We sell tube laser cutters to job shops, and too many of them still feed bars by hand. I want a bundle loader that stands beside the cutter. The crane drops a strapped bundle in, somebody cuts the straps, and from then on the machine hands over one tube at a time. Stock is round, square and rectangular, 20 to 170 mm across and 3 to 6.5 m long; the heaviest tube is 244 kg. A full bundle of 6 m stock is 2,500 kg, and none is heavier. Shorter bundles are lighter in proportion, and stock under 4 m never comes in at more than half of that. The next tube should be waiting within 20 seconds. Tubes mustn't come out scratched, and the crane man needs something to square their ends against that he can see past.

It has 7.7 m along the bed and 2.2 m out from it, and stays under 1.4 m high so that bundles swing over. The bed's side rail is flat from 560 to 700 mm above the floor and steps back below. We can drill M12 pairs in it, 160 mm apart and 640 mm up, wherever you like. The chuck's axis is 220 mm out from that rail. The cutter's own supports come up from 620 mm and lift the tube to the chuck, so leave the way up clear. There's 380 V three-phase, 3 kW of motors at most, and air at 6 bar. It stands inside the cutter's interlocked fence, in oil and metal dust, but whoever loads from the aisle must be able to stop it. Keep it under 1,250 kg in all, with no lift on site over 500 kg.

We'd build 60 a year. It's a mid-priced machine: it has to be affordable next to the cutter, but it can't be flimsy. We have the usual machine builder's shop: lathes, mills, saws, plate and sheet work, welding, a router and a paint line. Outside we can get castings, forgings, gears, mouldings, extrusions, plating, heat treatment and all the catalogue drives and pneumatics.

**Design reasoning**

**From a heap to a row**

The bundle decides the layout. The obvious loader is a sloping table on which the bundle is spread out. But 2,500 kg of 25 x 2 mm tube, at 6.8 kg a length, is about 370 tubes, and in one layer they are 9 m wide. I have 2.2 m. So the bundle stays a heap, in a cradle of webbing slings that shorten and raise it until tubes spill over an edge. Webbing doesn't scratch.

Each station then has an outer arm that holds the sling's end, and a column with a step for the spilled tubes, a lifter, a separator and a sloping head toward the cutter. The head and all the ledges slope 25 degrees. Square tube doesn't roll, so it must slide: tan 25 is 0.47, well over the 0.2 I expect between steel and polyethylene.

The squaring panel stands 915 mm before station 1, and the stations are 1,450 mm apart. That puts the second station 2,365 mm from the panel, so 3 m stock lies on two. Three stations over the same length would put the second at 3,090 mm, and short stock would miss it. Four it is.

**What one sling can see**

A quarter of the bundle is 625 kg. With its two legs up to 34 degrees from upright, a sling pulls 3.07 kN / cos 34 = 3.7 kN. Shares aren't always equal: a 5.1 m bundle just misses the fourth sling, and the third, if the bundle stays straight, takes 44% of 2,125 kg, or 5.5 kN along the webbing.

All four reels sit on one shaft line, so the slings shorten together. With 2.5 dead wraps on an 84 mm core the webbing runs at 49.5 mm and climbs from there; at 52 mm the torque is 4 x 3.7 kN x 52 mm = 770 N m. A 1.5 kW motor gives 10.2 N m, and through 120:1 at about 68% efficiency that is 830 N m. The reducer is rated 950. The brake's 20 N m holds 2,400 at the output before losses.

As the slings come straight, their pull could grow without limit, so the inverter holds the last half turn to 400 N m. If one sling is short it takes all of that: 400 N m / 55 mm = 7.3 kN. This sizes most of the steel:

- Anchor pin, 83.5 mm from cheek to sling: 610 N m on 38.1 mm, 112 MPa.
- Roller axle: here the 5.1 m bundle is worse. Two pulls of 5.5 kN, 29 degrees apart, make 10.7 kN, 44.5 mm beyond the shoulder of its 30 mm seat, 180 MPa. A gusset carries the collar behind it.
- Arm at its knee, 583 mm below the pin: 4.9 kN square to it, over two cheeks 12.7 x 62 mm, 175 MPa in bending. The sling hangs 128 mm to one side, so it also twists the arm. Both together are to be worked out before release, then tested; near yield, the arm's open back needs a closing plate.
- Spans of 38.1 mm at their 12 mm pin holes: about 50 MPa.

Pin, axle and cheeks are S355. Most of the other plate is S235.

**Lifting in step**

The ledge is 152 mm deep, and I allow 340 kg for a row on it. Air cylinders in the columns could lift that, but they wouldn't stop level at several heights, and a skewed tube jams. A second shaft line drives a chain at each station, and each lifter runs on a size 20 profile rail. The row pulls 340 x 9.81 x cos 25 = 3.0 kN down the column. On a sprocket of 36.6 mm pitch radius that is 110 N m; the lifters add about 10, and tubes rubbing on the riser another 10. A 0.75 kW motor on 40:1 gives about 145. Twist in the 23.8 mm spans leaves station 4 about 1.5 mm behind, which the slope forgives.

The lifter travels 289 mm, from 4 mm under the step to 12 mm over the head. Its apron ends in a 20 degree wedge, so on the way down it pushes aside tubes that lie against the column.

**Leaving just one**

A pocket cut for one tube would need changing for every size. Instead a plate sweeps the ledge from the cutter's side and pushes the surplus back into the cradle. Lower down, its bottom edge skims off a second layer. The plate is clamped to its yoke through a long slot, so the ledge left at full stroke is set between 23 and about 149 mm.

Sweeping 340 kg uphill takes 340 x 9.81 x (sin 25 + 0.2 cos 25) = 2.0 kN. The shares aren't equal: 3.9 m stock lies on two separators, and a full row of it, 204 kg, asks about 760 N of one. A 40 mm cylinder, with 640 N to count on, would hold such rows to about 170 kg. So the four are 50 mm; they give 1,180 N each at a full 6 bar, and I count on 1,000. They are compact cylinders, since standard ones would run into the transfer reducer at station 2, and the plates stand 3 mm outside them. Here plain air is right: two end positions, 150 mm apart.

**Down to the chuck**

Let go at the top, a 244 kg tube would drop 239 mm along the head and arrive with 570 J. So it rests against four stops that go down with it. It pushes them with 244 x 9.81 x sin 25 = 1.0 kN, or 37 N m at the sprocket. A 750 W servo on 30:1 gives 52. I chose a servo, because the halt differs with tube size: with the chuck 220 mm out, a 170 mm tube stops 24 mm before full travel and a 20 mm one 64 mm before it. Stop and head form a vee that is open upward, and a round tube's underside is then 688 to 695 mm above the floor.

**Plates, folds and what is left to machine**

Sixty machines mean 240 of most station pieces. That doesn't pay for casting patterns, and castings would need the same machining. So arms and columns are laser-cut plates with folded webs between them, welded. The column's sides are 12.7 mm, because threads, bearings and rails need it; the webs are 4.76 mm, which keeps the mass down. Welding pulls plates out of flat, so the rail seats are milled 1.6 mm deep afterwards. Stub shafts are turned and ground C45, and spans are sawn bright bar. Routed HDPE strips, 8 mm thick with sunk screws, line the steps, heads, lifters, stops and separators.

Reducers, motors, chains, rails, cylinders and sealed bearings are bought. The chain stubs run in a self-aligning bearing on one side and a flange unit, or at station 2 the reducer, on the other, since a welded column won't hold two bores in line.

**Leads, fitting and service**

One 101.6 x 50.8 mm tube ties the stations at the floor and carries the bus cable and air hose between them. The leads go up each column under saddles. Drives, controls and safety relay stand apart in a cabinet, which isn't counted below. Stop buttons sit about 1 m high on the backs of the two end arms, facing the aisle.

Each station is built complete and set on the tie, where slots take up the pitch. Once the columns are level, the spans go in: a pinned sleeve at one end, a split coupling at the other. On the two chain lines that coupling clamps at any angle, so lifters and stops are laid against a straight tube before it is tightened. A span comes out again without moving a station. An arm unbolts with four M12 at its column and four M10 at the tie.

**Check against the brief**

- Room: met. 6.02 m long, or 6.94 m with a 6.5 m tube in it, of 7.7 m; 1.93 m deep of 2.2 m; 1.22 m high, under 1.4 m.
- Mass: 1,070 kg by estimate, which leaves 180 kg of the 1,250 for the cabinet, still to be weighed. The heaviest lift is station 2 with the drives, about 300 kg, to be weighed.
- Bundle of 2,500 kg: not shown. The winch has only 8% spare torque, on a guessed efficiency and without friction in rollers and bearings; if the reducer maker's figures don't cover that, it needs a slower ratio. The jolt of setting down has to be added to the sums. The arm's twist is to be worked out and tested.
- Tube of 244 kg, 20 to 170 mm, 3 to 6.5 m: met by calculation for round and square. Beams 13 mm above the linings see the smallest. Rectangular isn't shown: a ledge that keeps a wide one lying flat may keep two on edge, so a way to sort them has to be found.
- Next tube in 20 s: lift, two sweeps and transfer, out and back, add up to about 10 s of motion. To be timed, with spilling as the unknown.
- Power: met, 1.5 + 0.75 + 0.75 = 3 kW.
- Chuck, supports and bed: met for round tube if the supports rise between the heads, whose tops are 686 mm above the floor at the chuck's axis. The buyer must say where along the bed they rise; if one meets a head, the stations have to shift. Square tube arrives tilted 25 degrees; whether the supports level it is to be tested.
- Squaring the ends: against a clear polycarbonate panel, if its stand is anchored to the floor. A swinging bundle's knock on both is still to be calculated.
- Oil and dust: to be tested. Bearings are sealed and the rail blocks have wipers, but the chains are open.
- Stopping from the aisle: by the two buttons, through the cabinet's safety relay, if the fence leaves them in reach. That is a question for the buyer; otherwise they move outside it.
- Scratches: to be tested with thin and polished tube, as the lifters' aprons and the separators' lower edges are painted steel. If they leave marks, both get polyethylene facings.
- Cost: not costed; to be priced at 60 a year before release.

Weak spots: the slings must be matched in length, or one does all the work at the end. Chains and shafts run open and rely on the fence. They need guards if whoever loads can reach in from the aisle.

design.py (build123d, millimetres) builds the pieces and their assembly, and ends with product, the parts list, where each made piece names the folder of its shop programs. Its other words: bodies: what moves as one, the first standing still; joins: how the copies of a body hold; joints: a tree, each at 0 in the pose drawn; stops: copies that meet at the end of a range; couples: gears, screws, belts and cables; cables: drawn only; order: each copy with the way it comes from, and how far; show: about six seconds of the product at work; slings: cloth or cord fast to two bodies; carries: the load of its use; yearly: how many are made in a year; spec: the ratings, loads, sizes and flows of such a product; drives: what moves each axis; tools: tool points with their payload. Part 1 of 4:

FILE: design.py
"""Four-station sling bundle loader for a tube laser cutter.

x runs along the tubes, y toward the cutter, z up; the origin lies under the outer foot of station 1.
The columns lean: on them, a runs down the head toward the cutter and b up the column's face.
"""

import math
from collections import defaultdict, namedtuple

from build123d import *


# ---------------------------------------------------------------- stock and standards
T3, T5, T6, T10, T13, T16 = 3.04, 4.76, 6.35, 9.53, 12.7, 15.88  # plate in inch gauges
BEND_R = {T3: 4, T5: 6, T6: 8}
COARSE = {4: 0.7, 5: 0.8, 6: 1, 8: 1.25, 10: 1.5, 12: 1.75, 16: 2, 24: 3}
CLEAR = {4: 4.5, 5: 5.5, 6: 6.6, 8: 9, 10: 11, 12: 13.5}  # ISO 273, medium
LEAD_IN = 0.8
DRILL_POINT = 0.3  # height of a drill's point over its diameter

# ---------------------------------------------------------------- the row
STATIONS, PITCH, DRIVEN = 4, 1450, 2
SENSED = (1, 3)  # stations with tube sensors
STEP_SENSED = (1, 2, 3)  # stations with a beam over the step: 3 m stock reaches only the first two
LEAN, ARM_LEAN = 25, 20
FOOT_D, FOOT_H, FOOT_THREAD, FOOT_TOP, FOOT_SPAN, FOOT_FLATS = 120, 22, 40, 145, 850, 19


def polar(centre, radius, angle):
    return centre[0] + radius * math.cos(math.radians(angle)), centre[1] + radius * math.sin(math.radians(angle))


def yz(a, b):
    """A point of the column, upright."""
    return polar(polar((0, 0), a, -LEAN), b, 90 - LEAN)


def ab(y, z):
    """An upright point, on the column."""
    return polar(polar((0, 0), y, LEAN), z, 90 + LEAN)


def row(first, last, count):
    return [first + (last - first) * k / (count - 1) for k in range(count)]


def grid(centre, across, along):
    return [(centre[0] + i * across / 2, centre[1] + j * along / 2) for i in (-1, 1) for j in (-1, 1)]


def pair(centre, apart, angle):
    return [polar(centre, side * apart / 2, angle) for side in (-1, 1)]


# ---------------------------------------------------------------- outer arm and base beam
ARM_GAP = 63.5
ARM_HALF = ARM_GAP / 2 + T13
HEEL_Y, BEAM_BOTTOM, BEAM_TOP, ARM_ROOT_Y = -27, 108, 190, 105
ARM_LENGTH, ARM_DEPTH, ARM_KNEE, ARM_TIP_CHAMFER = 1102, 62, 485, 14
JOINT_Y = 422  # where arm and column are bolted together
FLANGE_W, FLANGE_H, FLANGE_Z = 170, 112, 148
FLANGE_BOLTS = grid((0, 0), 132, 60)
DUCT_D = 44  # way of the stop button's lead into the tie


def on_arm(along, out):
    return polar(polar((ARM_ROOT_Y, BEAM_TOP), along, 90 + ARM_LEAN), out, 180 + ARM_LEAN)


ANCHOR = on_arm(1068, ARM_DEPTH / 2)
SPACERS = [on_arm(672, ARM_DEPTH / 2), on_arm(369, 39)]
ARM_WINDOWS = [((-30, 393), 55), ((4, 257), 80)]
PIN_D, WELD_PLAY = 38.1, 0.4
ANCHOR_D = 44
ANCHOR_PIN = [(PIN_D, 2 * ARM_HALF), (ANCHOR_D, 213), (56, 219)]  # (diameter, up to z)
CROSS_WEB_H, CROSS_WEB_AT = 50, 811
SOLE_HALF = 52

# ---------------------------------------------------------------- tie
TIE_W, TIE_H, TIE_WALL, TIE_R, TIE_Y, TIE_OVER = 101.6, 50.8, 3, 6, 178, 133
TIE_LENGTH = (STATIONS - 1) * PITCH + 2 * TIE_OVER
TIE_Z = BEAM_BOTTOM - T16 - T13 - TIE_H / 2
PAD_L, PAD_W = 170, 88
PAD_BOLTS = grid((0, 0), 132, 52)
PAD_SLOT, TIE_WASHER_T = 4, 2  # the slots take up the pitch's tolerance
TIE_PORTS = {-1: -70, 1: -25}  # x of the holes in its back, for the leads to either neighbour
TIE_HOLES = [k * PITCH + x for k in range(STATIONS) for toward, x in TIE_PORTS.items() if 0 <= k + toward < STATIONS]

# ---------------------------------------------------------------- column, in a and b
COLUMN_HALF, SIDE_T = 38, T13
COLUMN_GAP = 2 * (COLUMN_HALF - SIDE_T)
FRONT, RISER, BACK, HEAD_END = 322, 474, 790, 1260
STEP, HEAD_UNDER, HEAD_TOP = 925, 990, 1198
COLUMN_Z, COLUMN_SOLE_END = 95, 914
BED_Y, BED_TOP, BED_BOTTOM, HORN_A = 1592, 670, 470, 1096  # the horn is the bed bracket's gusset; no tube lies on it
BED_W, BED_EAR_H, BED_STEM_W, BED_SLOTS = 194, 58, 100, 160
STEP_WEB = [(RISER, STEP), (FRONT, STEP), (FRONT, 350)]
HEAD_WEB = [(1190, HEAD_TOP), (RISER, HEAD_TOP), (RISER, STEP - T5)]
BACK_WEB = [(BACK, 482), (BACK, HEAD_UNDER), (1240, HEAD_UNDER)]
ARM_WEB = [(JOINT_Y - T16, BEAM_TOP), on_arm(0, 0), on_arm(ARM_LENGTH, 0)]
WINCH, ELEVATOR, TRANSFER, ROLLER = (589, 500), (550, 721), (1196, 1077), (350, 898)
WINCH_PORT, SHAFT_PORT = 70, 40
RING_R, RING_ANGLES, KEEPER_ANGLE = 115, (0, 45, 90, 135, 225, 315), 180  # output flange of a size 110 worm reducer
RING = [polar(WINCH, RING_R, angle + LEAN) for angle in RING_ANGLES]
KEEPER = polar(WINCH, RING_R, KEEPER_ANGLE + LEAN)
KEEPER_D, KEEPER_L = 19.05, 153
DIAGONALS = (45, 135, 225, 315)
ELEVATOR_CIRCLE, TRANSFER_CIRCLE = 95, 85  # four M8 in the side of an NMRV063 and an NMRV050
ELEVATOR_TURN = 10  # keeps the reducer's corner off the sling
ELEVATOR_RING = [polar(ELEVATOR, ELEVATOR_CIRCLE / 2, angle + ELEVATOR_TURN) for angle in DIAGONALS]
TRANSFER_RING = [polar(TRANSFER, TRANSFER_CIRCLE / 2, angle + LEAN) for angle in DIAGONALS]
ACCESS_D = 15  # lets an M8 screw and its driver through the far side
GUSSET_A, SHIELD_A = ROLLER[0] - T6 / 2, 385
SHIELD = [(0, 490), (47, 490), (118, 835), (0, 835)]  # (out from the column, b)
STOP_BRACKET, STOP_W = [(447, 358), (398, 358), (398, 305)], 78
BUFFER_A, BUFFER_D, BUFFER_H = 428, 20, 15
END_STOP_W, END_STOP_H, LIFTER_STOP, CARRIAGE_STOP = 19.05, 24, (425, 760), (528, 1185)  # blocks behind the slides, which meet the buffers

# ---------------------------------------------------------------- sling, roller and reel
SLING_X, SLING_W, SLING_T, DEAD_WRAPS = -128, 75, 3, 2.5
SAG, SAG_R = (306, 388), 200
LEG_LEAN, EYE_THROAT, EYE_TAIL = 24, 55, 130  # the outer eye is long enough to pass the anchor pin's head
ROLLER_D, ROLLER_RIM_D, ROLLER_L, ROLLER_RIM = 66, 71, 89, 4.5  # the rims stay under the sling's face, and this lies 1 over the step
B6006, B2205 = (30, 38, 55, 13), (25, 32, 52, 18)  # bore, inner ring, outside, width
ROLLER_BORE = [(B6006[2] - 0.01, B6006[3]), (49, ROLLER_L - B6006[3]), (B6006[2] - 0.01, ROLLER_L)]
ROLLER_SEAT = COLUMN_HALF - SLING_X - ROLLER_L / 2
AXLE_D, COLLAR_D, GUIDE_SEAT_D, GUIDE_SEAT_L, END_PLAY = 30, 41, 35, 5, 0.5
AXLE_L = ROLLER_SEAT + ROLLER_L + END_PLAY
ROLLER_AXLE = [(AXLE_D, 2 * COLUMN_HALF), (COLLAR_D, ROLLER_SEAT - GUIDE_SEAT_L), (GUIDE_SEAT_D, ROLLER_SEAT), (B6006[0] - 0.02, AXLE_L)]  # the standing rings slip on
AXLE_CAP = [(GUIDE_SEAT_D, GUIDE_SEAT_L - END_PLAY), (COLLAR_D, 10)]
GUSSET = [(0, 714), (34, 714), (70, 848), (36, 848), (36, ROLLER[1] - COLLAR_D / 2), (0, ROLLER[1] - COLLAR_D / 2)]
GUIDE_W, GUIDE_REACH, GUIDE_EAR, GUIDE_BAR = ROLLER_L + 2 * GUIDE_SEAT_L, 52, 27, (-8, 16)  # the bar lies behind the leg to the reel, out of the tubes' way
GUIDE_FORK, SLING_MARK = (47, 60), (37, 62)  # under the axle
SLING_GUIDE = [(-GUIDE_EAR, -GUIDE_W / 2), (GUIDE_REACH, -GUIDE_W / 2), (GUIDE_REACH, GUIDE_W / 2), (-GUIDE_EAR, GUIDE_W / 2)]
CORE_D, CORE_L, SPIGOT_D, SPIGOT_L, REEL_D = 84, 85, 60, 2.5, 170
REEL_DRUM = [(SPIGOT_D, SPIGOT_L), (CORE_D, SPIGOT_L + CORE_L), (SPIGOT_D, 2 * SPIGOT_L + CORE_L)]
DRUM_L = REEL_DRUM[-1][1]
CORE_FLAT, FLAT_W, FLAT_BEVEL = 27, 59, 30  # the sling's folded tail is clamped on a flat under the wraps
TAIL_W, TAIL_T = 38, 4.5
CLAMP_L, CLAMP_W, CLAMP_R, CLAMP_SCREWS, CLAMP_SINK = 78, 25.4, 5, pair((0, 0), 50, 0), 0.3
SLING_WHEELS = [(ANCHOR, -(ANCHOR_D + SLING_T) / 2), (SAG, SAG_R), (yz(*ROLLER), -(ROLLER_D + SLING_T) / 2), (yz(*WINCH), CORE_D / 2 + DEAD_WRAPS * SLING_T)]


def run_normals(wheels):
    """Headings square to the straight runs of a band; a wheel is (centre, radius to the band's middle), negative where it is passed clockwise."""
    return [math.degrees(math.atan2(q[1] - p[1], q[0] - p[0]) - math.acos((r - s) / math.dist(p, q))) for (p, r), (q, s) in zip(wheels, wheels[1:])]


def band_length(wheels):
    normals = run_normals(wheels)
    runs = sum(math.dist(polar(p, r, normal), polar(q, s, normal)) for (p, r), (q, s), normal in zip(wheels, wheels[1:], normals))
    return runs + sum(r * math.radians(after - before) for (_, r), before, after in zip(wheels[1:], normals, normals[1:]))


SLING_SLACK, WRAP_R = band_length(SLING_WHEELS) - band_length([SLING_WHEELS[0], *SLING_WHEELS[2:]]), SLING_WHEELS[-1][1]
WINCH_RANGE = (-30, 360 * (math.sqrt(WRAP_R**2 + SLING_T * SLING_SLACK / math.pi) - WRAP_R) / SLING_T)  # it ends as the slings come straight, and the last tube rolls onto the step

# ---------------------------------------------------------------- shafts
Shafting = namedtuple("Shafting", "d span_d outside engage gap pin key_w key_h key_t")  # keys to DIN 6885
HEAVY = Shafting(40, 38.1, 58, 32, 34, 12, 12, 8, 5)  # spans are inch bar
LIGHT = Shafting(25, 23.81, 42, 24, 26, 8, 8, 7, 4)  # the gap lets a span back out of its sleeve between standing stations
SLIP, SLEEVE_PLAY = 0.02, 0.1
Shell = namedtuple("Shell", "outside screws seat")  # half of a split coupling: its screws' distance from the axis, and their heads' from the split
SHELLS, SHELL_SLIT, SHELL_SCREWS = {HEAVY: Shell(64, 24.5, 12), LIGHT: Shell(46, 17.5, 7)}, 1, 4
COUNTERBORE = {4: 8, 5: 10, 6: 11, 8: 15}
SPRING_PIN_L = {HEAVY.pin: 55, LIGHT.pin: 40}
BIG_BOX_X, SMALL_BOX_X = 158, 120  # middle of the reducers' keys
REEL_KEY, WINCH_KEY, SPROCKET_KEY, HUB_KEY, SPROCKET_KEY_X = 70, 140, 25, 63, 83
Stub = namedtuple("Stub", "line start end keys")  # keys: (middle, length)
REEL_STUB = Stub(HEAVY, -220, 140, [(SLING_X, REEL_KEY)])
WINCH_STUB = Stub(HEAVY, REEL_STUB.start, 276, [*REEL_STUB.keys, (BIG_BOX_X, WINCH_KEY)])
CHAIN_STUB = Stub(LIGHT, -128, 148, [(SPROCKET_KEY_X, SPROCKET_KEY)])
DRIVE_STUB = Stub(LIGHT, -208, CHAIN_STUB.end, [*CHAIN_STUB.keys, (-SMALL_BOX_X, HUB_KEY)])
STUB_COLLAR_D = 30
WINCH_SPAN, SHORT_WINCH_SPAN, CHAIN_SPAN, SHORT_CHAIN_SPAN = (PITCH - (s.end - s.start) - 2 * s.line.gap for s in (REEL_STUB, WINCH_STUB, CHAIN_STUB, DRIVE_STUB))
Unit = namedtuple("Unit", "bore ring width bolts bolt ear flange height reach")  # oval flange units to ISO 3228
UNIT_40 = Unit(40, 53, 100, 144, 12, 16, 14, 34, 44)
UNIT_25 = Unit(25, 37, 68, 99, 10, 14, 12, 26, 36)
BAR_T, BLOCK_W, BLOCK_L, BLOCK_CORNER, BLOCK_BOLTS, BLOCK_LIP_D = 20.637, 63.5, 100, 24, 76, 47
BLOCK_HOLE, BLOCK_SINK = 10, 8.5  # wide for M8: the block follows its shaft, and is tightened last

# ---------------------------------------------------------------- chains: ISO 606 08B with hollow pins
CHAIN_P, CHAIN_ROLLER, CHAIN_INNER, CHAIN_MID, CHAIN_W, CHAIN_H, TEETH = 12.7, 8.5, 7.75, 11.3, 16.6, 11.8, 18
PITCH_R = CHAIN_P / 2 / math.sin(math.pi / TEETH)
TOOTH_W, TIP_D, HUB_D, HUB_L, IDLER_W, WASHER_T = 7.2, 78, 52, 28, 18.3, 3
HUB_SCREW_Z, CLAMP_WASHER_T = 15.5, 1.6
CHAIN_X = COLUMN_HALF + BAR_T + WASHER_T + IDLER_W / 2
LIFT_LINKS, TRANSFER_LINKS = 33, 52  # pitches between the wheels
LIFT_IDLER = polar(ELEVATOR, LIFT_LINKS * CHAIN_P, 90)
TRANSFER_IDLER = polar(TRANSFER, TRANSFER_LINKS * CHAIN_P, 180)
TAKEUP_W, TAKEUP_NOSE, TAKEUP_TAIL, TAKEUP_SLOT_X, TAKEUP_SLOTS, TAKEUP_TRAVEL = 57.15, 25, 85, 62, 26, 14
TAKEUP_GUIDE = 16.4  # the idler bolt's end runs in a slot of the column's side, which keeps the block in line
LUG_W, LUG_H, LUG_BACK, JACK_H = 32, 24, 107, 13
DOG_PINS = pair((0, 0), CHAIN_P, 90)
DOG_REACH, DOG_SCREWS, DOG_W, DOG_NOSE, DOG_TAIL, DOG_PIN_D, DOG_PIN_L = 38, 44, 64, 6.35, 50.8, 4, 31
DOG_H, DOG_BRIDGE, DOG_FORK, LINK_LUG, LINK_T = 31.75, (-11.5, -6.3), (-17, 0.3), 13.9, 1.6
LIFT_DOG = (ELEVATOR[0] - PITCH_R, ELEVATOR[1] + 26.5 * CHAIN_P)
TRANSFER_DOG = (TRANSFER_IDLER[0] + 1.5 * CHAIN_P, TRANSFER[1] + PITCH_R)

# ---------------------------------------------------------------- slides: size 20 profile rails
RAIL_W, RAIL_H, RAIL_PITCH, RAIL_GRIP = 20, 17.5, 60, 9
RUNNER_H, RUNNER_W, RUNNER_L, RUNNER_STEEL, RUNNER_BOLTS, RUNNER_THREAD = 30, 44, 77.5, 50.5, (36, 32), 6
SEAT_DEPTH, SEAT_SPARE, SEAT_R = 1.6, 2, 7  # milled after welding and kept bare; each rail lies against one flank of its seat
RAIL_X = COLUMN_HALF - SEAT_DEPTH
SLIDE_X = RAIL_X + RUNNER_H
Rail = namedtuple("Rail", "start angle length runners")  # runners: how far along the blocks stand
LIFT_RAIL = Rail((385, 376), 90, 536, (299, 449))
TRANSFER_RAIL = Rail((RISER, 1150), 0, 730, (42, 120))
SEPARATOR_RAIL = Rail((670, 1150), 0, 400, (200, 350))
LIFT_DOWN, LIFT_UP, TRANSFER_TRAVEL, STROKE = 254, 35, 565, 150
LIFT_UNDER, OVERRUN = 4, 8  # the lifter sinks under the step; the buffers stand past the travel's ends
LIFTER_TOP, LIFTER_BOTTOM = STEP + LIFT_DOWN - LIFT_UNDER, STOP_BRACKET[0][1] + BUFFER_H + LIFT_DOWN + OVERRUN
LIFTER = [(FRONT, LIFTER_BOTTOM), (440, LIFTER_BOTTOM), (440, 1010), (485, 1010), (485, LIFTER_TOP), (FRONT, LIFTER_TOP)]
LIFTER_WINDOW, LIFTER_WINDOW_D, LIFTER_SCOOP = (420, 1091), 75, 38
APRON_W, APRON_L = 40, 217
APRON_BEVEL, APRON_LAND = 20, 0.5  # going down, its lower end wedges aside the tubes that lie on the column's face
STOP_TIP, CARRIAGE_BACK, CARRIAGE_SINK = 1303, 626, 6
CARRIAGE = [(RISER, 1126), (CARRIAGE_BACK, 1126), (CARRIAGE_BACK, 1188), (596, 1188), (RISER + 38, STOP_TIP), (RISER, STOP_TIP)]
SEPARATOR_X, SEPARATOR_FRONT, SEPARATOR_BACK, SEPARATOR_LOW, SEPARATOR_TOP = 119, 495, 796, 1044, 1187  # the plate passes 3 outside the air cylinder
SLOT_B, SLOT_FROM = 1107, 545
GROOVE_W, GROOVE_DEPTH, RIB_PLAY, RIB_H = 24, 3, 0.1, 3.5  # the plate is clamped on a rib of the yoke, which keeps it level; rib and groove stay bare
YOKE_A, YOKE_W, YOKE_D, YOKE_TOE, YOKE_TOE_H = 748, 63.5, 38.1, 16, 46
YOKE_X = SEPARATOR_X + GROOVE_DEPTH - YOKE_W / 2
RIB_FLANKS = [SLOT_B - SEPARATOR_LOW + side * (GROOVE_W - RIB_PLAY) / 2 for side in (-1, 1)]
YOKE_SCREWS = pair((YOKE_A + YOKE_D / 2, SLOT_B), 18, 0)
SLIDE_BAR = [(SLIDE_X + T5, 1115), (SLIDE_X + T5, SEPARATOR_TOP), (COLUMN_HALF + 3, SEPARATOR_TOP)]  # (x, b)
SLIDE_BAR_END = 1085
SLIDE_BAR_L = SLIDE_BAR_END - YOKE_A - YOKE_D
RAM_B, RAM_H, RAM_SQUARE, RAM_BORE, RAM_CAP, RAM_NOSE, ROD_D, ROD_THREAD = 1061, 45, 66, 50, 15, 8, 16, 24  # ISO 21287, bore 50
RAM_L = 45 + STROKE
FLOAT_D, FLOAT_L, FLOAT_THREAD = 30, 38, 14  # floating joint, M12 x 1.25 at both ends
RAM_A = YOKE_A + YOKE_TOE + FLOAT_L + ROD_THREAD - FLOAT_THREAD + RAM_NOSE
RAM_FEET, EAR_T = grid((RAM_L / 2, 0), RAM_L + 56, 45), 4

# ---------------------------------------------------------------- wear strips: (length, screws)
STRIP_W, STRIP_T, STRIP_END, STRIP_CORNER, STRIP_EDGE, STRIP_SINK = 20, 8, 28, 3, 1.5, 0.7
SUNK_HEAD = {5: 11.2, 6: 13.44}  # ISO 10642
SINK_D = SUNK_HEAD[5] + 2 * STRIP_SINK  # the head lies under the face
SHORT_STRIP, RISER_STRIP, HEAD_STRIP, LIFTER_STRIP, STOP_STRIP = (143, 2), (272, 3), (615, 4), (325, 3), (100, 2)
Lining = namedtuple("Lining", "piece strip start angle")  # the strip runs from start at that angle, its face to the left
STEP_LININGS = [Lining("Short strip", SHORT_STRIP, (FRONT, STEP + STRIP_T - SHORT_STRIP[0]), 90), Lining("Short strip", SHORT_STRIP, (FRONT + 0.5, STEP), 0)]
HEAD_LININGS = [Lining("Riser strip", RISER_STRIP, (RISER, HEAD_TOP + STRIP_T - RISER_STRIP[0]), 90), Lining("Head strip", HEAD_STRIP, (RISER + 0.5, HEAD_TOP), 0)]
LIFTER_LININGS = [Lining("Lifter strip", LIFTER_STRIP, (FRONT, LIFTER_TOP + STRIP_T - LIFTER_STRIP[0]), 90), Lining("Short strip", SHORT_STRIP, (FRONT + 0.5, LIFTER_TOP), 0)]
STOP_LININGS = [Lining("Stop strip", STOP_STRIP, (RISER, STOP_TIP - STOP_STRIP[0]), 90)]
SEPARATOR_LININGS = [Lining("Short strip", SHORT_STRIP, (SEPARATOR_FRONT, SEPARATOR_LOW), 90)]

# ---------------------------------------------------------------- drives
WormBox = namedtuple("WormBox", "line centres half below above width hub middle face worm_d ratio circle spigot hand shift", defaults=[0, 1, (0, 0)])  # shift: from the worm to the motor
Motor = namedtuple("Motor", "flange spigot circle bolt shaft shaft_l body length rotor_d rotor_l")
WINCH_BOX = WormBox(HEAVY, 110, 126, 122, 167, 144, 155, BIG_BOX_X - COLUMN_HALF, 215, 46, 40, 2 * RING_R, shift=(-32, -24))
STAGE_RATIO, STAGE_W, STAGE_SIZE, STAGE_AT = 3, 22, 140, 136  # its helical first stage
PINION_D = 2 * math.hypot(*WINCH_BOX.shift) / (1 + STAGE_RATIO)
ELEVATOR_BOX = WormBox(LIGHT, 63, 72, 72, 102, 103, 112, 86.5, 105, 32, 40, ELEVATOR_CIRCLE, 80, hand=-1)
TRANSFER_BOX = WormBox(LIGHT, 50, 60, 60, 84, 85, 92, 80.5, 76, 30, 30, TRANSFER_CIRCLE, 70)
SPACER_RIM = 8
WINCH_MOTOR = Motor(176, 130, 165, 10, 24, 50, 176, 255, 84, 120)  # IEC 90, on a square flange with the holes of B5
ELEVATOR_MOTOR = Motor(160, 110, 130, 8, 19, 40, 150, 265, 72, 100)  # IEC 80 with the small B5 flange FF130
SERVO = Motor(80, 70, 90, 5, 19, 35, 80, 116, 44, 50)  # 80 mm servo flange
MOTOR_FLANGE_T, BOX_FLANGE_T, RUN = 12, 16, 0.1

# ---------------------------------------------------------------- sensors and electrics
SENSOR_X = SEPARATOR_X + T10
SENSOR_T, STANDOFF_L, STANDOFF_THREAD = 25, 75, 10
Eye = namedtuple("Eye", "x a reach outline centre size screws")  # outline and centre: (out from x, b)
TOP_EYE = Eye(SENSOR_X, 586, 90, [(0, SEPARATOR_LOW), (24, SEPARATOR_LOW), (90, 1158), (90, 1186), (0, 1186)], (50, 1172), (80, 28), [(612, 1075), (612, 1140)])  # its tip ends at the separator's edge
STEP_EYE = Eye(COLUMN_HALF + STANDOFF_L, 504, 72, [(0, 964), (16, 964), (72, 1018), (50, 1018), (50, 1040), (0, 1040)], (31, 1029), (38, 22), [(531, 974), (531, 1002)])  # on the column, behind the riser
EYE_FOOT = 38
PROBE_L, PROBE_GAP = 45, 1.5  # M12 x 1 inductive switches, set by their thread
LIFT_PROBE, TRANSFER_PROBE = (426, 405), (490, 1155)
MINI_D, MINI_L, MINI_T, MINI_GRIP, MINI_SCREWS = 20, 32, 13, 8.5, pair((3, 0), 20, 90)  # small sensors that lie flat on the column
BEAM, EARLY = 13, 15  # the beams run this high over the strips; the travel switches trip this far before the end
STEP_BEAM, HEAD_BEAM = (488, STEP + STRIP_T + BEAM), (1138, HEAD_TOP + STRIP_T + BEAM)
LIFT_END, TRANSFER_END = (509, LIFT_DOG[1] + DOG_W / 2 + LIFT_UP - EARLY), (TRANSFER_DOG[0] + DOG_W / 2 + TRANSFER_TRAVEL - EARLY, TRANSFER_DOG[1])
HOME_BRACKET = [(0, 968), (0, 1022), (-62, 1022), (-62, 1172)]  # (x from the column's side, b)
HOME_OUTLINE = [(580, 968), (615, 968), (615, 1050), (506, 1172), (475, 1172), (475, 1140), (580, 1040)]
HOME_SCREWS = [(597, 978), (597, 1000)]
LIMIT_FROM, LIMIT_TO, LIMIT_W, LIMIT_SHAFT = 176, 300, 84, 12
LIMIT_BRACKET = [(COLUMN_HALF, 916), (COLUMN_HALF, 862), (LIMIT_TO, 796), (LIMIT_TO, 700)]  # (x, y)
LIMIT_LOW, LIMIT_HIGH, LIMIT_TIP, LIMIT_PORT = 145, 288, 262, RING[2]
LIMIT_FOOT, LIMIT_SCREWS = [(898, 162), (898, 270)], grid((0, 0), 56, 56)
OLDHAM_D, OLDHAM_L, OLDHAM_GAP, TONGUE_W, TONGUE_H, LIMIT_KEY, LIMIT_KEY_TOP = 33, 14, 0.3, 8, 5, 4, 7.5
LIMIT_COUPLING_D, LIMIT_COUPLING_L, LIMIT_COUPLING_BORE = 56, 38, [(HEAVY.d, HEAVY.engage + 0.5)]
LIMIT_COUPLING = [(LIMIT_COUPLING_D, LIMIT_COUPLING_L + TONGUE_H)]
JUNCTION, JUNCTION_SIZE = (525, 972), (80, 80, 70)
VALVE, VALVE_SIZE = (700, 985), (100, 44, 62)
CONNECTOR, CONNECTOR_SIZE = (712, 650), (116, 84, 90)
JUNCTION_EARS, VALVE_EARS, CONNECTOR_EARS = [(47, 28), (-28, -47)], [(-57, -12), (57, -12)], [(-65, 32), (65, 32)]
SIGNAL_PORT, AIR_PORT, FEED_PORT, HEAD_PORT = (525, 860), (700, 895), (748, 548), (970, 1085)  # in the reel side
RAM_PORT, SENSOR_PORT, SERVO_PORT_A, BEAM_PORT_A = (917, 1106), (550, 875), 1077, 1166
BIG_GROMMET, SMALL_GROMMET, GLAND_L = 50, 32, 10
TRUNK_A, SADDLES_B, SADDLE_W, SADDLE_H, SADDLE_T, SADDLE_EAR = 368, (520, 690), 26, 18, 1.5, 22  # the leads run down between gusset and shield
STOPPED, STOP_BOX_AT, STOP_BOX_SIZE, STOP_BOX_EARS = (1, 4), 930, (56, 66, 44), [(-17, -40), (17, 40)]  # emergency stops on these arms, facing the aisle

# ---------------------------------------------------------------- alignment stand, in y and z
STAND_X, STAND_REACH, STAND_SPAN, STAND_Z, STAND_MID = -944, 373, 741, 105, 600
TUBE, TUBE_WALL, TUBE_R = 38.1, 3, 4
STAND_NODES = [(0, STAND_Z), (0, 830), (657, 981), (1040, 981), (1040, 820), (STAND_SPAN, 610), (STAND_SPAN, STAND_Z)]
STAND_TUBES = ["Stand front post", "Stand slope", "Stand top", "Stand end post", "Stand brace", "Stand rear post"]
STAND_SCREWS, STAND_SCREW_END = (3, 2, 2, 0, 2, 2), 80
STAND_STUD_HOLE, RIVET_NUT_D, RIVET_NUT_L = 18, 9, 12
PANEL_T, PANEL_OVER, PANEL_HOLE, PANEL_SINK, PANEL_SINK_D = T10, 15, 8, 5.5, 14  # the heads lie under the face that squares the tubes

X, Y, Z = Vector(1, 0, 0), Vector(0, 1, 0), Vector(0, 0, 1)
BASE = (Align.CENTER, Align.CENTER, Align.MIN)
CUT = Mode.SUBTRACT


# ================================================================ tapped holes
Tap = namedtuple("Tap", "at along d depth blind pitch")


def tap(at, along, d, depth, blind=False, pitch=None):
    return Tap(Vector(at), along, d, depth, blind, pitch or COARSE[d])


def through(points, d, t, pitch=None):
    """Tapped holes through a plate of thickness t."""
    return [tap((*p, t), -Z, d, t, pitch=pitch) for p in points]


def rail_holes(rail):
    count = int((rail.length - 40) // RAIL_PITCH) + 1
    end = (rail.length - (count - 1) * RAIL_PITCH) / 2
    return row(end, rail.length - end, count)


def rail_points(rail):
    return [polar(rail.start, along, rail.angle) for along in rail_holes(rail)]


def runner_points(rail):
    return [polar(polar(rail.start, along + u, rail.angle), v, rail.angle + 90) for along in rail.runners for u, v in grid((0, 0), *RUNNER_BOLTS)]


def strip_holes(strip):
    return row(STRIP_END, strip[0] - STRIP_END, strip[1])


def lining_taps(linings, z, wall=None):
    """M5 holes under wear strips: through a web of that wall, or blind in a plate's edge."""
    return [tap((*polar(one.start, along, one.angle), z), Vector(polar((0, 0), 1, one.angle - 90)), 5, wall or 11, not wall) for one in linings for along in strip_holes(one.strip)]


def takeup_points(idler, angle):
    return pair(polar(idler, -TAKEUP_SLOT_X, angle), TAKEUP_SLOTS, angle + 90)


def dog_points(pins, angle):
    return pair(polar(pins, -DOG_REACH, angle), DOG_SCREWS, angle + 90)


def mini_points(centre, angle):
    return [polar(polar(centre, u, angle), v, angle + 90) for u, v in MINI_SCREWS]


def coupling_length(line):
    return 2 * line.engage + line.gap


def shell_screws(line):
    return [(k + 0.5) * coupling_length(line) / SHELL_SCREWS for k in range(SHELL_SCREWS)]


def stand_tube(k):
    """Length, heading and the two mitre angles of the k-th tube round the panel."""
    legs = [Vector(q) - Vector(p) for p, q in zip(STAND_NODES, STAND_NODES[1:])]
    heading = [math.degrees(math.atan2(leg.Y, leg.X)) for leg in legs]
    turns = [0, *((after - before) / 2 for before, after in zip(heading, heading[1:])), 0]
    return legs[k].length, heading[k], -turns[k], turns[k + 1]


def stand_screws(k):
    return row(STAND_SCREW_END, stand_tube(k)[0] - STAND_SCREW_END, STAND_SCREWS[k])


PANEL_SCREWS = [polar(STAND_NODES[k], along, stand_tube(k)[1]) for k in range(len(STAND_TUBES)) for along in stand_screws(k)]
WINCH_BOLTS = pair(WINCH, UNIT_40.bolts, 90 + LEAN)
BOX_EARS = [(c[0] + u, c[1] - v) for c, ears in ((JUNCTION, JUNCTION_EARS), (VALVE, VALVE_EARS), (CONNECTOR, CONNECTOR_EARS)) for u, v in ears]
TAPS = {
    "Arm sole": through([(0, 0)], 24, T16),
    "Arm web": [tap((*on_arm(STOP_BOX_AT + v, 0), ARM_GAP / 2 + u), Vector(polar((0, 0), 1, 180 + ARM_LEAN)), 5, T5) for u, v in STOP_BOX_EARS],
    "Column sole": through([(0, FOOT_SPAN)], 24, T16),
    "Column flange": through(FLANGE_BOLTS, 12, T16),
    "Lifter side": [
        *through(WINCH_BOLTS, 12, SIDE_T),
        *through([LIFT_PROBE], 12, SIDE_T, pitch=1),
        *through([*pair(TRANSFER, UNIT_25.bolts, 90), *(ab(*p) for p in LIMIT_FOOT)], 10, SIDE_T),
        *through(pair(ELEVATOR, BLOCK_BOLTS, 90) + takeup_points(LIFT_IDLER, 90), 8, SIDE_T),
        *through([(RAM_A + u, RAM_B + v) for u, v in RAM_FEET], 8, SIDE_T),
        *through(rail_points(LIFT_RAIL) + rail_points(SEPARATOR_RAIL) + STEP_EYE.screws, 5, SIDE_T),
        *through([p for centre in (STEP_BEAM, HEAD_BEAM, LIFT_END) for p in mini_points(centre, 0)], 4, SIDE_T),
    ],
    "Reel side": [
        *through(WINCH_BOLTS, 12, SIDE_T),
        *through(pair(ELEVATOR, UNIT_25.bolts, 90), 10, SIDE_T),
        *through(pair(TRANSFER, BLOCK_BOLTS, 90 + LEAN) + takeup_points(TRANSFER_IDLER, 180), 8, SIDE_T),
        *through(rail_points(TRANSFER_RAIL) + HOME_SCREWS + BOX_EARS + [(TRUNK_A - SADDLE_EAR, b) for b in SADDLES_B], 5, SIDE_T),
        *through(mini_points(TRANSFER_END, -90), 4, SIDE_T),
    ],
    "Step web": lining_taps(STEP_LININGS, COLUMN_GAP / 2, T5),
    "Head web": lining_taps(HEAD_LININGS, COLUMN_GAP / 2, T5),
    "Stop bracket": [tap((BUFFER_A, STOP_BRACKET[0][1], SLIDE_X - COLUMN_HALF + T13 / 2), -Y, 6, T6)],
    "Jack lug": through([(0, JACK_H)], 8, T10),
    "Buffer lug": through([(0, JACK_H)], 6, T13),
    "Drive dog": through([(-LINK_LUG, 0)], 4, T6),
    "Roller axle": [tap((0, 0, AXLE_L), -Z, 10, 19, True)],
    "Reel drum": [tap((CORE_D / 2, 0, DRUM_L / 2), -X, 6, (CORE_D - HEAVY.d) / 2), *(tap((0, CORE_FLAT, DRUM_L / 2 + z), -Y, 6, CORE_FLAT - HEAVY.d / 2 + 1) for z, _ in CLAMP_SCREWS)],
    **{name: [tap((SHELL_SLIT / 2, -SHELLS[line].screws, z), X, 6, SHELLS[line].screws + 1) for z in shell_screws(line)] for name, line in (("Large shell", HEAVY), ("Small shell", LIGHT))},
    "Take-up block": through([(0, 0)], 16, BAR_T),
    "Lifter plate": lining_taps(LIFTER_LININGS, T13 / 2) + through(dog_points(LIFT_DOG, 0), 8, T13),
    "Transfer carriage": lining_taps(STOP_LININGS, T13 / 2) + through(dog_points(TRANSFER_DOG, -90), 8, T13),
    "Separator plate": lining_taps(SEPARATOR_LININGS, T10 / 2) + through(TOP_EYE.screws, 5, T10),
    "Separator yoke": [
        tap((COLUMN_HALF + RAM_H - YOKE_X, -YOKE_D / 2, RAM_B - SEPARATOR_LOW), Y, 12, YOKE_TOE, pitch=1.25),
        *(tap((YOKE_W / 2, a - YOKE_A - YOKE_D / 2, b - SEPARATOR_LOW), -X, 8, 20, True) for a, b in YOKE_SCREWS),
    ],
    "Home bracket": [tap((HOME_BRACKET[-1][0], TRANSFER_PROBE[1], HOME_OUTLINE[1][0] - TRANSFER_PROBE[0]), -X, 12, T6, pitch=1)],
    "Tie pad": through(PAD_BOLTS, 10, T13),
    "Stand pad": through([(0, 0)], 16, T13),
    **{name: [tap((0, out, SEPARATOR_TOP - b), X, 4, T5) for out, b in pair(eye.centre, eye.size[0] - 16, 0)] for name, eye in (("Top sensor bracket", TOP_EYE), ("Step sensor bracket", STEP_EYE))},
}


# ================================================================ features
def outline(points, radius=0, radii=None):
    """A polygon with rounded corners; radii gives single corners a radius of their own."""
    turn = sum(p[0] * q[1] - q[0] * p[1] for p, q in zip(points, [*points[1:], points[0]]))
    with BuildSketch() as sketch:
        Polygon(*(points if turn > 0 else points[::-1]), align=None)
        for k, point in enumerate(points):
            if r := (radii or {}).get(k, radius):
                fillet(sketch.vertices().sort_by_distance((*point, 0))[0], r)
    return sketch.sketch


def bent(line, t):
    """The section of sheet that is bent along a line; the metal lies to the line's left."""
    ways = [(Vector(q) - Vector(p)).normalized() for p, q in zip(line, line[1:])]
    far, radii = [], {}
    for k, point in enumerate(line):
        before, after = ways[max(k - 1, 0)], ways[min(k, len(ways) - 1)]
        far.append(tuple(Vector(point) + Z.cross(before + after) * t / (1 + before.dot(after)))[:2])
        if 0 < k < len(ways):
            left = before.cross(after).Z > 0
            radii[k], radii[2 * len(line) - 1 - k] = BEND_R[t] + t * left, BEND_R[t] + t * (not left)
    return outline([*line, *far[::-1]], radii=radii)


def contour(steps, start=0, inside=False, lead=LEAD_IN):
    """(radius, z) along steps of (diameter, up to z), with a lead-in at each edge that stands out."""
    sign, points = (1 if inside else -1), []
    for k, (d, end) in enumerate(steps):
        free = [not 0 <= n < len(steps) or sign * (steps[n][0] - d) > 3 * LEAD_IN for n in (k - 1, k + 1)]
        points += [(d / 2 + sign * lead, start), (d / 2, start + lead)] if free[0] else [(d / 2, start)]
        points += [(d / 2, end - lead), (d / 2 + sign * lead, end)] if free[1] else [(d / 2, end)]
        start = end
    return points


def half_section(outside, bore=None, start=0):
    inner = contour(bore, start, True) if bore else [(0, start), (0, outside[-1][1])]
    return Plane.XZ * outline(contour(outside, start) + inner[::-1])


def at(origin, z=Z, x=None):
    """A place whose own Z and X point as given."""
    return Location(Plane(origin, x_dir=x, z_dir=z))


def boss(d, z0, z1, points=((0, 0),), mode=Mode.ADD, place=Location()):
    with Locations(*(place * Pos(*p, z0) for p in points)):
        Cylinder(d / 2, z1 - z0, align=BASE, mode=mode)


def pad(x0, x1, y0, y1, z0, z1, mode=Mode.ADD, place=Location()):
    with Locations(place * Pos(x0, y0, z0)):
        Box(x1 - x0, y1 - y0, z1 - z0, align=Align.MIN, mode=mode)


def holes(points, d):
    with Locations(*points):
        Hole(d / 2)


def tapped(piece):
    """Cuts a piece's tapped holes; a blind one runs on as its core hole, with the drill's point."""
    kinds = defaultdict(list)
    for one in TAPS[piece]:
        kinds[one[2:]].append(at(one.at, one.along))
    for (d, depth, blind, pitch), mouths in kinds.items():
        with Locations(*mouths):
            Cylinder(d / 2, depth, align=BASE, mode=CUT)
            if blind:
                Cylinder((d - pitch) / 2, depth + 3 * pitch, align=BASE, mode=CUT)
                with Locations((0, 0, depth + 3 * pitch)):
                    Cone((d - pitch) / 2, 0, DRILL_POINT * (d - pitch), align=BASE, mode=CUT)


def keyway(line, z0, z1):
    pad(0, keyway_top(line), -line.key_w / 2, line.key_w / 2, z0, z1, CUT)


def key_top(line):
    return line.d / 2 - line.key_t + line.key_h


def keyway_top(line):
    return key_top(line) + 0.3


# ================================================================ outer arm (MAG welded)
def make_arm_cheek():
    tip = [on_arm(ARM_LENGTH - ARM_TIP_CHAMFER, 0), on_arm(ARM_LENGTH, ARM_TIP_CHAMFER), on_arm(ARM_LENGTH, ARM_DEPTH - ARM_TIP_CHAMFER), on_arm(ARM_LENGTH - ARM_TIP_CHAMFER, ARM_DEPTH)]
    corners = [(HEEL_Y, BEAM_BOTTOM), (JOINT_Y - T16, BEAM_BOTTOM), *ARM_WEB[:2], *tip, on_arm(ARM_KNEE, ARM_DEPTH)]
    with BuildPart() as cheek:
        extrude(outline(corners, radii={3: BEND_R[T5]}), T13)
        holes([ANCHOR, *SPACERS], PIN_D + WELD_PLAY)
        for centre, d in ARM_WINDOWS:
            holes([centre], d)
    return cheek.part


def make_arm_web():
    with BuildPart() as web:
        extrude(bent(ARM_WEB, T5), ARM_GAP)
        tapped("Arm web")
    return web.part


def make_arm_sole():
    right = [(SOLE_HALF, HEEL_Y), (SOLE_HALF, TIE_Y - PAD_W / 2), (PAD_L / 2, TIE_Y - PAD_W / 2), (PAD_L / 2, TIE_Y + PAD_W / 2), (SOLE_HALF, TIE_Y + PAD_W), (SOLE_HALF, JOINT_Y - T16)]
    with BuildPart() as sole:
        extrude(outline(right + [(-x, y) for x, y in right[::-1]], 5), T16)
        with BuildSketch():
            with Locations(*((x, TIE_Y + y) for x, y in PAD_BOLTS)):
                SlotCenterToCenter(PAD_SLOT, CLEAR[10] + 1)
        extrude(amount=T16, mode=CUT)
        holes([(0, TIE_Y)], SMALL_GROMMET)
        tapped("Arm sole")
    return sole.part


def make_arm_flange():
    with BuildPart() as flange:
        with BuildSketch():
            RectangleRounded(FLANGE_W, FLANGE_H, 8)
        extrude(amount=T16)
        holes(FLANGE_BOLTS, CLEAR[12])
    return flange.part


def make_cross_web():
    with BuildPart() as web:
        with BuildSketch():
            RectangleRounded(2 * ARM_HALF, CROSS_WEB_H, 2)
        extrude(amount=T6)
    return web.part


def make_spacer_pin():
    with BuildPart() as pin:
        Cylinder(PIN_D / 2, 2 * ARM_HALF, align=BASE)
    return pin.part


def make_anchor_pin():
    with BuildPart() as pin:
        revolve(half_section(ANCHOR_PIN), Axis.Z)
    return pin.part


# ================================================================ column (MAG welded)
def column_outline():
    lean = math.radians(LEAN)
    toe_y = JOINT_Y + T16
    toe_z = (toe_y * math.cos(lean) - FRONT) / math.sin(lean)
    heel_y = (BACK + COLUMN_Z * math.sin(lean)) / math.cos(lean)
    bed_z = (BED_Y * math.cos(lean) - HEAD_END) / math.sin(lean)
    corners = [
        ab(toe_y, COLUMN_Z), ab(heel_y, COLUMN_Z), (BACK, HEAD_UNDER), (HEAD_END, HEAD_UNDER), ab(BED_Y, bed_z), ab(BED_Y, BED_TOP), ab(BED_Y - 10, BED_TOP),
        (HORN_A, HEAD_TOP), (RISER, HEAD_TOP), (RISER, STEP), (FRONT, STEP), ab(toe_y, toe_z),
    ]
    return outline(corners, radii={2: 35, 3: 20, 8: BEND_R[T5] + T5, 10: BEND_R[T5] + T5})


def rail_seat(rail):
    with BuildSketch() as seat:
        with Locations(Pos(*rail.start) * Rot(Z=rail.angle) * Pos(rail.length / 2, SEAT_SPARE / 2)):
            RectangleRounded(rail.length + 2 * SEAT_R, RAIL_W + SEAT_SPARE, SEAT_R)
    return seat.sketch


def takeup_guide(idler, angle):
    with BuildSketch() as slot:
        with Locations(idler):
            SlotCenterToCenter(TAKEUP_TRAVEL, TAKEUP_GUIDE, rotation=angle)
    return slot.sketch


def make_lifter_side(milled=True):
    with BuildPart() as side:
        extrude(column_outline(), SIDE_T)
        holes([WINCH], WINCH_PORT)
        holes([ELEVATOR, TRANSFER], SHAFT_PORT)
        holes([ROLLER], AXLE_D + WELD_PLAY)
        holes([*RING, KEEPER], CLEAR[12])
        holes(TRANSFER_RING, CLEAR[8])
        holes(ELEVATOR_RING, ACCESS_D)
        holes([RAM_PORT, SENSOR_PORT], SMALL_GROMMET)
        extrude(takeup_guide(LIFT_IDLER, 90), SIDE_T, mode=CUT)
        tapped("Lifter side")
        if milled:
            for rail in (LIFT_RAIL, SEPARATOR_RAIL):
                extrude(Plane.XY.offset(SIDE_T) * rail_seat(rail), -SEAT_DEPTH, mode=CUT)
    return side.part


def make_reel_side(milled=True):
    with BuildPart() as side:
        extrude(column_outline(), SIDE_T)
        holes([WINCH], WINCH_PORT)
        holes([ELEVATOR, TRANSFER], SHAFT_PORT)
        holes([ROLLER], AXLE_D + WELD_PLAY)
        holes([*RING, KEEPER], KEEPER_D + WELD_PLAY)
        holes(TRANSFER_RING, ACCESS_D)
        holes(ELEVATOR_RING + mini_points(HEAD_BEAM, 0), CLEAR[8])
        holes([SIGNAL_PORT, AIR_PORT, FEED_PORT, HEAD_PORT, LIFT_PROBE], BIG_GROMMET)  # the last lets fingers reach the lift switch's plug
        extrude(takeup_guide(TRANSFER_IDLER, 180), SIDE_T, mode=CUT)
        tapped("Reel side")
        if milled:
            extrude(rail_seat(TRANSFER_RAIL), SEAT_DEPTH, mode=CUT)
    return side.part


def make_step_web():
    with BuildPart() as web:
        extrude(bent(STEP_WEB, T5), COLUMN_GAP)
        tapped("Step web")
    return web.part


def make_head_web():
    with BuildPart() as web:
        extrude(bent(HEAD_WEB, T5), COLUMN_GAP)
        boss(SMALL_GROMMET, 0, T5, mode=CUT, place=at((BEAM_PORT_A, HEAD_TOP, COLUMN_GAP / 2), -Y))
        tapped("Head web")
    return web.part


def make_back_web():
    with BuildPart() as web:
        extrude(bent(BACK_WEB, T5), COLUMN_GAP)
        boss(SMALL_GROMMET, 0, T5, mode=CUT, place=at((SERVO_PORT_A, HEAD_UNDER, COLUMN_GAP / 2), Y))
    return web.part


def make_column_sole():
    with BuildPart() as sole:
        pad(-COLUMN_GAP / 2, COLUMN_GAP / 2, JOINT_Y + T16, COLUMN_SOLE_END, 0, T16)
        tapped("Column sole")
    return sole.part


def make_column_flange():
    with BuildPart() as flange:
        with BuildSketch():
            RectangleRounded(FLANGE_W, FLANGE_H, 8)
        extrude(amount=T16)
        tapped("Column flange")
    return flange.part


def make_bed_bracket():
    right = [(BED_STEM_W / 2, BED_BOTTOM - BED_TOP), (BED_STEM_W / 2, -BED_EAR_H), (BED_W / 2, -BED_EAR_H), (BED_W / 2, 0)]
    with BuildPart() as bracket:
        extrude(outline(right + [(-x, y) for x, y in right[::-1]], 8), T10)
        with BuildSketch():
            with Locations(*pair((0, -BED_EAR_H / 2), BED_SLOTS, 0)):
                SlotCenterToCenter(18, CLEAR[12], rotation=90)  # M12 into the cutter's bed
        extrude(amount=T10, mode=CUT)
    return bracket.part


def make_roller_axle():
    with BuildPart() as axle:
        revolve(half_section(ROLLER_AXLE), Axis.Z)
        tapped("Roller axle")
    return axle.part


def make_roller_gusset():
    with BuildPart() as gusset:
        extrude(outline(GUSSET, radii={1: 4, 2: 4, 3: 4}), T6)
    return gusset.part


def make_reel_shield():
    with BuildPart() as shield:
        extrude(outline(SHIELD, radii={1: 10, 2: 10}), T5)
    return shield.part


def make_keeper_pin():
    with BuildPart() as pin:
        Cylinder(KEEPER_D / 2, KEEPER_L, align=BASE)
    return pin.part


def make_stop_bracket():
    with BuildPart() as bracket:
        extrude(bent(STOP_BRACKET, T6), STOP_W)
        tapped("Stop bracket")
    return bracket.part


def tapped_lug(piece, width, t):
    with BuildPart() as lug:
        extrude(outline([(-width / 2, 0), (width / 2, 0), (width / 2, LUG_H), (-width / 2, LUG_H)], radii={2: 4, 3: 4}), t)
        tapped(piece)
    return lug.part


def make_jack_lug():
    return tapped_lug("Jack lug", LUG_W, T10)


def make_buffer_lug():
    return tapped_lug("Buffer lug", BUFFER_D, T13)


def make_end_stop():
    with BuildPart() as stop:
        Box(END_STOP_W, END_STOP_W, END_STOP_H, align=BASE)
    return stop.part


# ================================================================ sling roller and reel
def make_sling_roller():
    with BuildPart() as roller:
        revolve(half_section([(ROLLER_RIM_D, ROLLER_L)], ROLLER_BORE), Axis.Z)  # seats for two 6006
        with BuildSketch(Plane.XY.offset(ROLLER_RIM)):
            Circle(ROLLER_RIM_D)
            Circle(ROLLER_D / 2, mode=CUT)
        extrude(amount=ROLLER_L - 2 * ROLLER_RIM, mode=CUT)
    return roller.part


def make_axle_cap():
    with BuildPart() as cap:
        revolve(half_section(AXLE_CAP), Axis.Z)
        Hole(CLEAR[10] / 2)
    return cap.part


def make_sling_guide():
    """Keeps a slack sling on its roller. Its fork straddles the gusset, so that it stands still, 5 clear of the webbing."""
    root, (top, bottom), fork = GUIDE_REACH - 2 * (BEND_R[T3] + T3), GUIDE_BAR, (T6 + WELD_PLAY) / 2
    ear = [(GUIDE_REACH, top), (root, top), (20, 1 - GUIDE_EAR), (1 - GUIDE_EAR, 1 - GUIDE_EAR), (1 - GUIDE_EAR, GUIDE_FORK[1]), (24, GUIDE_FORK[1]), (root, bottom), (GUIDE_REACH, bottom)]
    with BuildPart() as guide:
        extrude(bent(SLING_GUIDE, T3), GUIDE_W, both=True)
        with BuildSketch(Plane.XZ):
            add(outline(ear, radii={2: 10, 3: 10, 4: 6, 5: 6}))
            Circle(GUIDE_SEAT_D / 2 + 0.25, mode=CUT)
        extrude(amount=GUIDE_W, both=True, mode=Mode.INTERSECT)
        pad(-fork, fork, -GUIDE_W, GUIDE_W, *GUIDE_FORK, CUT)
    return guide.part


def make_reel_drum():
    edge = [(FLAT_W / 2, CORE_FLAT), polar((FLAT_W / 2, CORE_FLAT), 20, -FLAT_BEVEL), (CORE_D / 2, CORE_D)]
    with BuildPart() as drum:
        revolve(half_section(REEL_DRUM, [(HEAVY.d, DRUM_L)]), Axis.Z)
        extrude(outline(edge + [(-x, y) for x, y in edge[::-1]]), DRUM_L, mode=CUT)
        keyway(HEAVY, 0, DRUM_L)
        tapped("Reel drum")
    return drum.part


def make_sling_clamp():
    # Its two screws, at 7 N m, hold the tail with 3.6 kN; the dead wraps pass on 0.8 kN of a full sling's pull
    with BuildPart() as bar:
        Box(CLAMP_L, CLAMP_W, T10, align=BASE)
        fillet(bar.edges().filter_by(Axis.X).group_by(Axis.Z)[-1], CLAMP_R)
        with Locations(*((*p, T10) for p in CLAMP_SCREWS)):
            CounterSinkHole(CLEAR[6] / 2, SUNK_HEAD[6] / 2 + CLAMP_SINK, counter_sink_angle=90)
    return bar.part


def make_reel_flange():
    with BuildPart() as flange:
        Cylinder(REEL_D / 2, T6, align=BASE)
        Hole((SPIGOT_D + WELD_PLAY) / 2)
    return flange.part


# ================================================================ line shafts
def stub_steps(stub):
    slip = stub.line.d - SLIP
    if stub.line is HEAVY:
        return [(slip, stub.end)]
    seat, collar, k5 = COLUMN_HALF + B2205[3], COLUMN_HALF, stub.line.d + 0.01  # seat for 2205
    return [(slip, -COLUMN_GAP / 2), (STUB_COLLAR_D, collar), (k5, seat), (slip, stub.end)]


def pin_places(line, start, end):
    return start + line.engage / 2, end - line.engage / 2


def cross_holes(line, start, end):
    with Locations(*(at((0, 0, z), X) for z in pin_places(line, start, end))):
        Hole(line.pin / 2)


def stub_shaft(stub):
    line = stub.line
    with BuildPart() as shaft:
        revolve(half_section(stub_steps(stub), start=stub.start), Axis.Z)
        with BuildSketch(Plane.YZ.offset(line.d / 2 - line.key_t)):
            for middle, length in stub.keys:
                with Locations((0, middle)):
                    SlotOverall(length, line.key_w, rotation=90)
        extrude(amount=line.key_h, mode=CUT)
        cross_holes(line, stub.start, stub.end)
    return shaft.part


def span(line, length):
    with BuildPart() as shaft:
        Cylinder(line.span_d / 2, length, align=BASE)
        cross_holes(line, 0, length)
    return shaft.part

def sleeve_bore(line, play=SLEEVE_PLAY):
    return [(line.d, coupling_length(line) / 2), (line.span_d + play, coupling_length(line))]


def sleeve(line):
    with BuildPart() as coupling:
        revolve(half_section([(line.outside, coupling_length(line))], sleeve_bore(line)), Axis.Z)
        cross_holes(line, 0, coupling_length(line))
    return coupling.part


def coupling_shell(piece, line):
    """Two alike make a split coupling. On the chain shafts it clamps at any length and angle, and slips at 200 N m; on the winch it is pinned too."""
    shell, length = SHELLS[line], coupling_length(line)
    with BuildPart() as half:
        revolve(half_section([(shell.outside, length)], sleeve_bore(line, 0)), Axis.Z)
        split(bisect_by=Plane.YZ.offset(SHELL_SLIT / 2), keep=Keep.TOP)
        for d, floor in ((CLEAR[6], 0), (COUNTERBORE[6], shell.seat)):
            boss(d, floor, shell.outside, [(shell.screws, z) for z in shell_screws(line)], CUT, Plane.YZ.location)
        tapped(piece)
        if line is HEAVY:
            cross_holes(line, 0, length)
    return half.part


def spacer_size(box):
    """Bore, outside and length."""
    return box.spigot + RUN, box.circle + 2 * SPACER_RIM, box.middle - box.width / 2


def reducer_spacer(box):
    bore, outside, length = spacer_size(box)
    with BuildPart() as spacer:
        revolve(half_section([(outside, length)], [(bore, length)]), Axis.Z)  # on the NMRV spigot
        holes(output_bolts(box), CLEAR[8])
    return spacer.part


def make_reel_stub():
    return stub_shaft(REEL_STUB)


def make_winch_stub():
    return stub_shaft(WINCH_STUB)


def make_chain_stub():
    return stub_shaft(CHAIN_STUB)


def make_drive_stub():
    return stub_shaft(DRIVE_STUB)


def make_winch_span():
    return span(HEAVY, WINCH_SPAN)


def make_short_winch_span():
    return span(HEAVY, SHORT_WINCH_SPAN)


def make_light_span():
    return span(LIGHT, CHAIN_SPAN)


def make_short_light_span():
    return span(LIGHT, SHORT_CHAIN_SPAN)


def make_large_sleeve():
    return sleeve(HEAVY)


def make_small_sleeve():
    return sleeve(LIGHT)


def make_large_shell():
    return coupling_shell("Large shell", HEAVY)


def make_small_shell():
    return coupling_shell("Small shell", LIGHT)


def make_elevator_spacer():
    return reducer_spacer(ELEVATOR_BOX)


def make_transfer_spacer():
    return reducer_spacer(TRANSFER_BOX)


def make_bearing_block():
    with BuildPart() as block:
        Box(BLOCK_L, BLOCK_W, BAR_T, align=BASE)
        chamfer(block.edges().filter_by(Axis.Z), BLOCK_CORNER)
        Hole(BLOCK_LIP_D / 2)
        boss(B2205[2], 0, B2205[3], mode=CUT)  # seat for a self-aligning 2205
        Cone(B2205[2] / 2 + LEAD_IN, B2205[2] / 2, LEAD_IN, align=BASE, mode=CUT)
        with Locations(*((*p, BAR_T) for p in pair((0, 0), BLOCK_BOLTS, 0))):
            CounterBoreHole(BLOCK_HOLE / 2, COUNTERBORE[8] / 2, BLOCK_SINK)
    return block.part


def make_take_up_block():
    with BuildPart() as block:
        pad(-TAKEUP_TAIL, TAKEUP_NOSE, -TAKEUP_W / 2, TAKEUP_W / 2, 0, BAR_T)
        with BuildSketch():
            with Locations(*takeup_points((0, 0), 0)):
                SlotCenterToCenter(TAKEUP_TRAVEL, CLEAR[8])
        extrude(amount=BAR_T, mode=CUT)
        tapped("Take-up block")
    return block.part


def make_drive_dog():
    # a fork round the chain: a link's long pins pass through both prongs and the chain's hollow pins
    with BuildPart() as dog:
        pad(-DOG_TAIL, DOG_NOSE, -DOG_W / 2, DOG_W / 2, T6 - DOG_H, T6)
        pad(-DOG_TAIL, DOG_BRIDGE[0], -DOG_W, DOG_W, T6 - DOG_H, 0, CUT)
        pad(DOG_BRIDGE[1], DOG_NOSE, -DOG_W, DOG_W, *DOG_FORK, CUT)
        holes(dog_points((0, 0), 0), CLEAR[8])
        holes(DOG_PINS, DOG_PIN_D + RUN)
        tapped("Drive dog")
    return dog.part


# ================================================================ lifter, transfer carriage and separator
def make_lifter_plate():
    with BuildPart() as lifter:
        extrude(outline(LIFTER, 6, {0: 0, 2: LIFTER_SCOOP}), T13)
        holes([LIFTER_WINDOW], LIFTER_WINDOW_D)
        holes(runner_points(LIFT_RAIL), CLEAR[5])
        tapped("Lifter plate")
    return lifter.part


def make_lifter_apron():
    with BuildPart() as apron:
        with BuildSketch():
            RectangleRounded(APRON_W, APRON_L, 2)
        extrude(amount=T6)
        split(bisect_by=Plane(Pos(0, -APRON_L / 2, APRON_LAND) * Rot(X=APRON_BEVEL)), keep=Keep.BOTTOM)
    return apron.part


def make_transfer_carriage(milled=True):
    """Stop and head make a vee that is open upward: the cutter's supports lift the tube straight out of it."""
    with BuildPart() as carriage:
        extrude(outline(CARRIAGE, 6), T13)
        holes(runner_points(TRANSFER_RAIL), CLEAR[5])
        tapped("Transfer carriage")
        if milled:
            boss(COUNTERBORE[5], 0, CARRIAGE_SINK, runner_points(TRANSFER_RAIL), CUT)
    return carriage.part


def separator_groove(width=GROOVE_W):
    start = SLOT_FROM - (YOKE_SCREWS[0][0] - YOKE_A)
    with BuildSketch() as groove:
        with Locations(((start + SEPARATOR_BACK) / 2, SLOT_B)):
            SlotCenterToCenter(SEPARATOR_BACK - start, width)
    return groove.sketch


def make_separator_plate(milled=True):
    """Clamped to its yoke through the slot, which sets the ledge for the size of tube. Nothing hangs under its lower edge, which skims off a second layer."""
    last = YOKE_SCREWS[1][0]
    with BuildPart() as separator:
        extrude(outline([(SEPARATOR_FRONT, SEPARATOR_LOW), (SEPARATOR_BACK, SEPARATOR_LOW), (SEPARATOR_BACK, SEPARATOR_TOP), (SEPARATOR_FRONT, SEPARATOR_TOP)], 4), T10)
        with BuildSketch():
            with Locations(((SLOT_FROM + last) / 2, SLOT_B)):
                SlotCenterToCenter(last - SLOT_FROM, CLEAR[8])
        extrude(amount=T10, mode=CUT)
        tapped("Separator plate")
        if milled:
            extrude(separator_groove(), GROOVE_DEPTH, mode=CUT)
            extrude(separator_groove(GROOVE_W + 2 * LEAD_IN), LEAD_IN, taper=45, mode=CUT)
    return separator.part
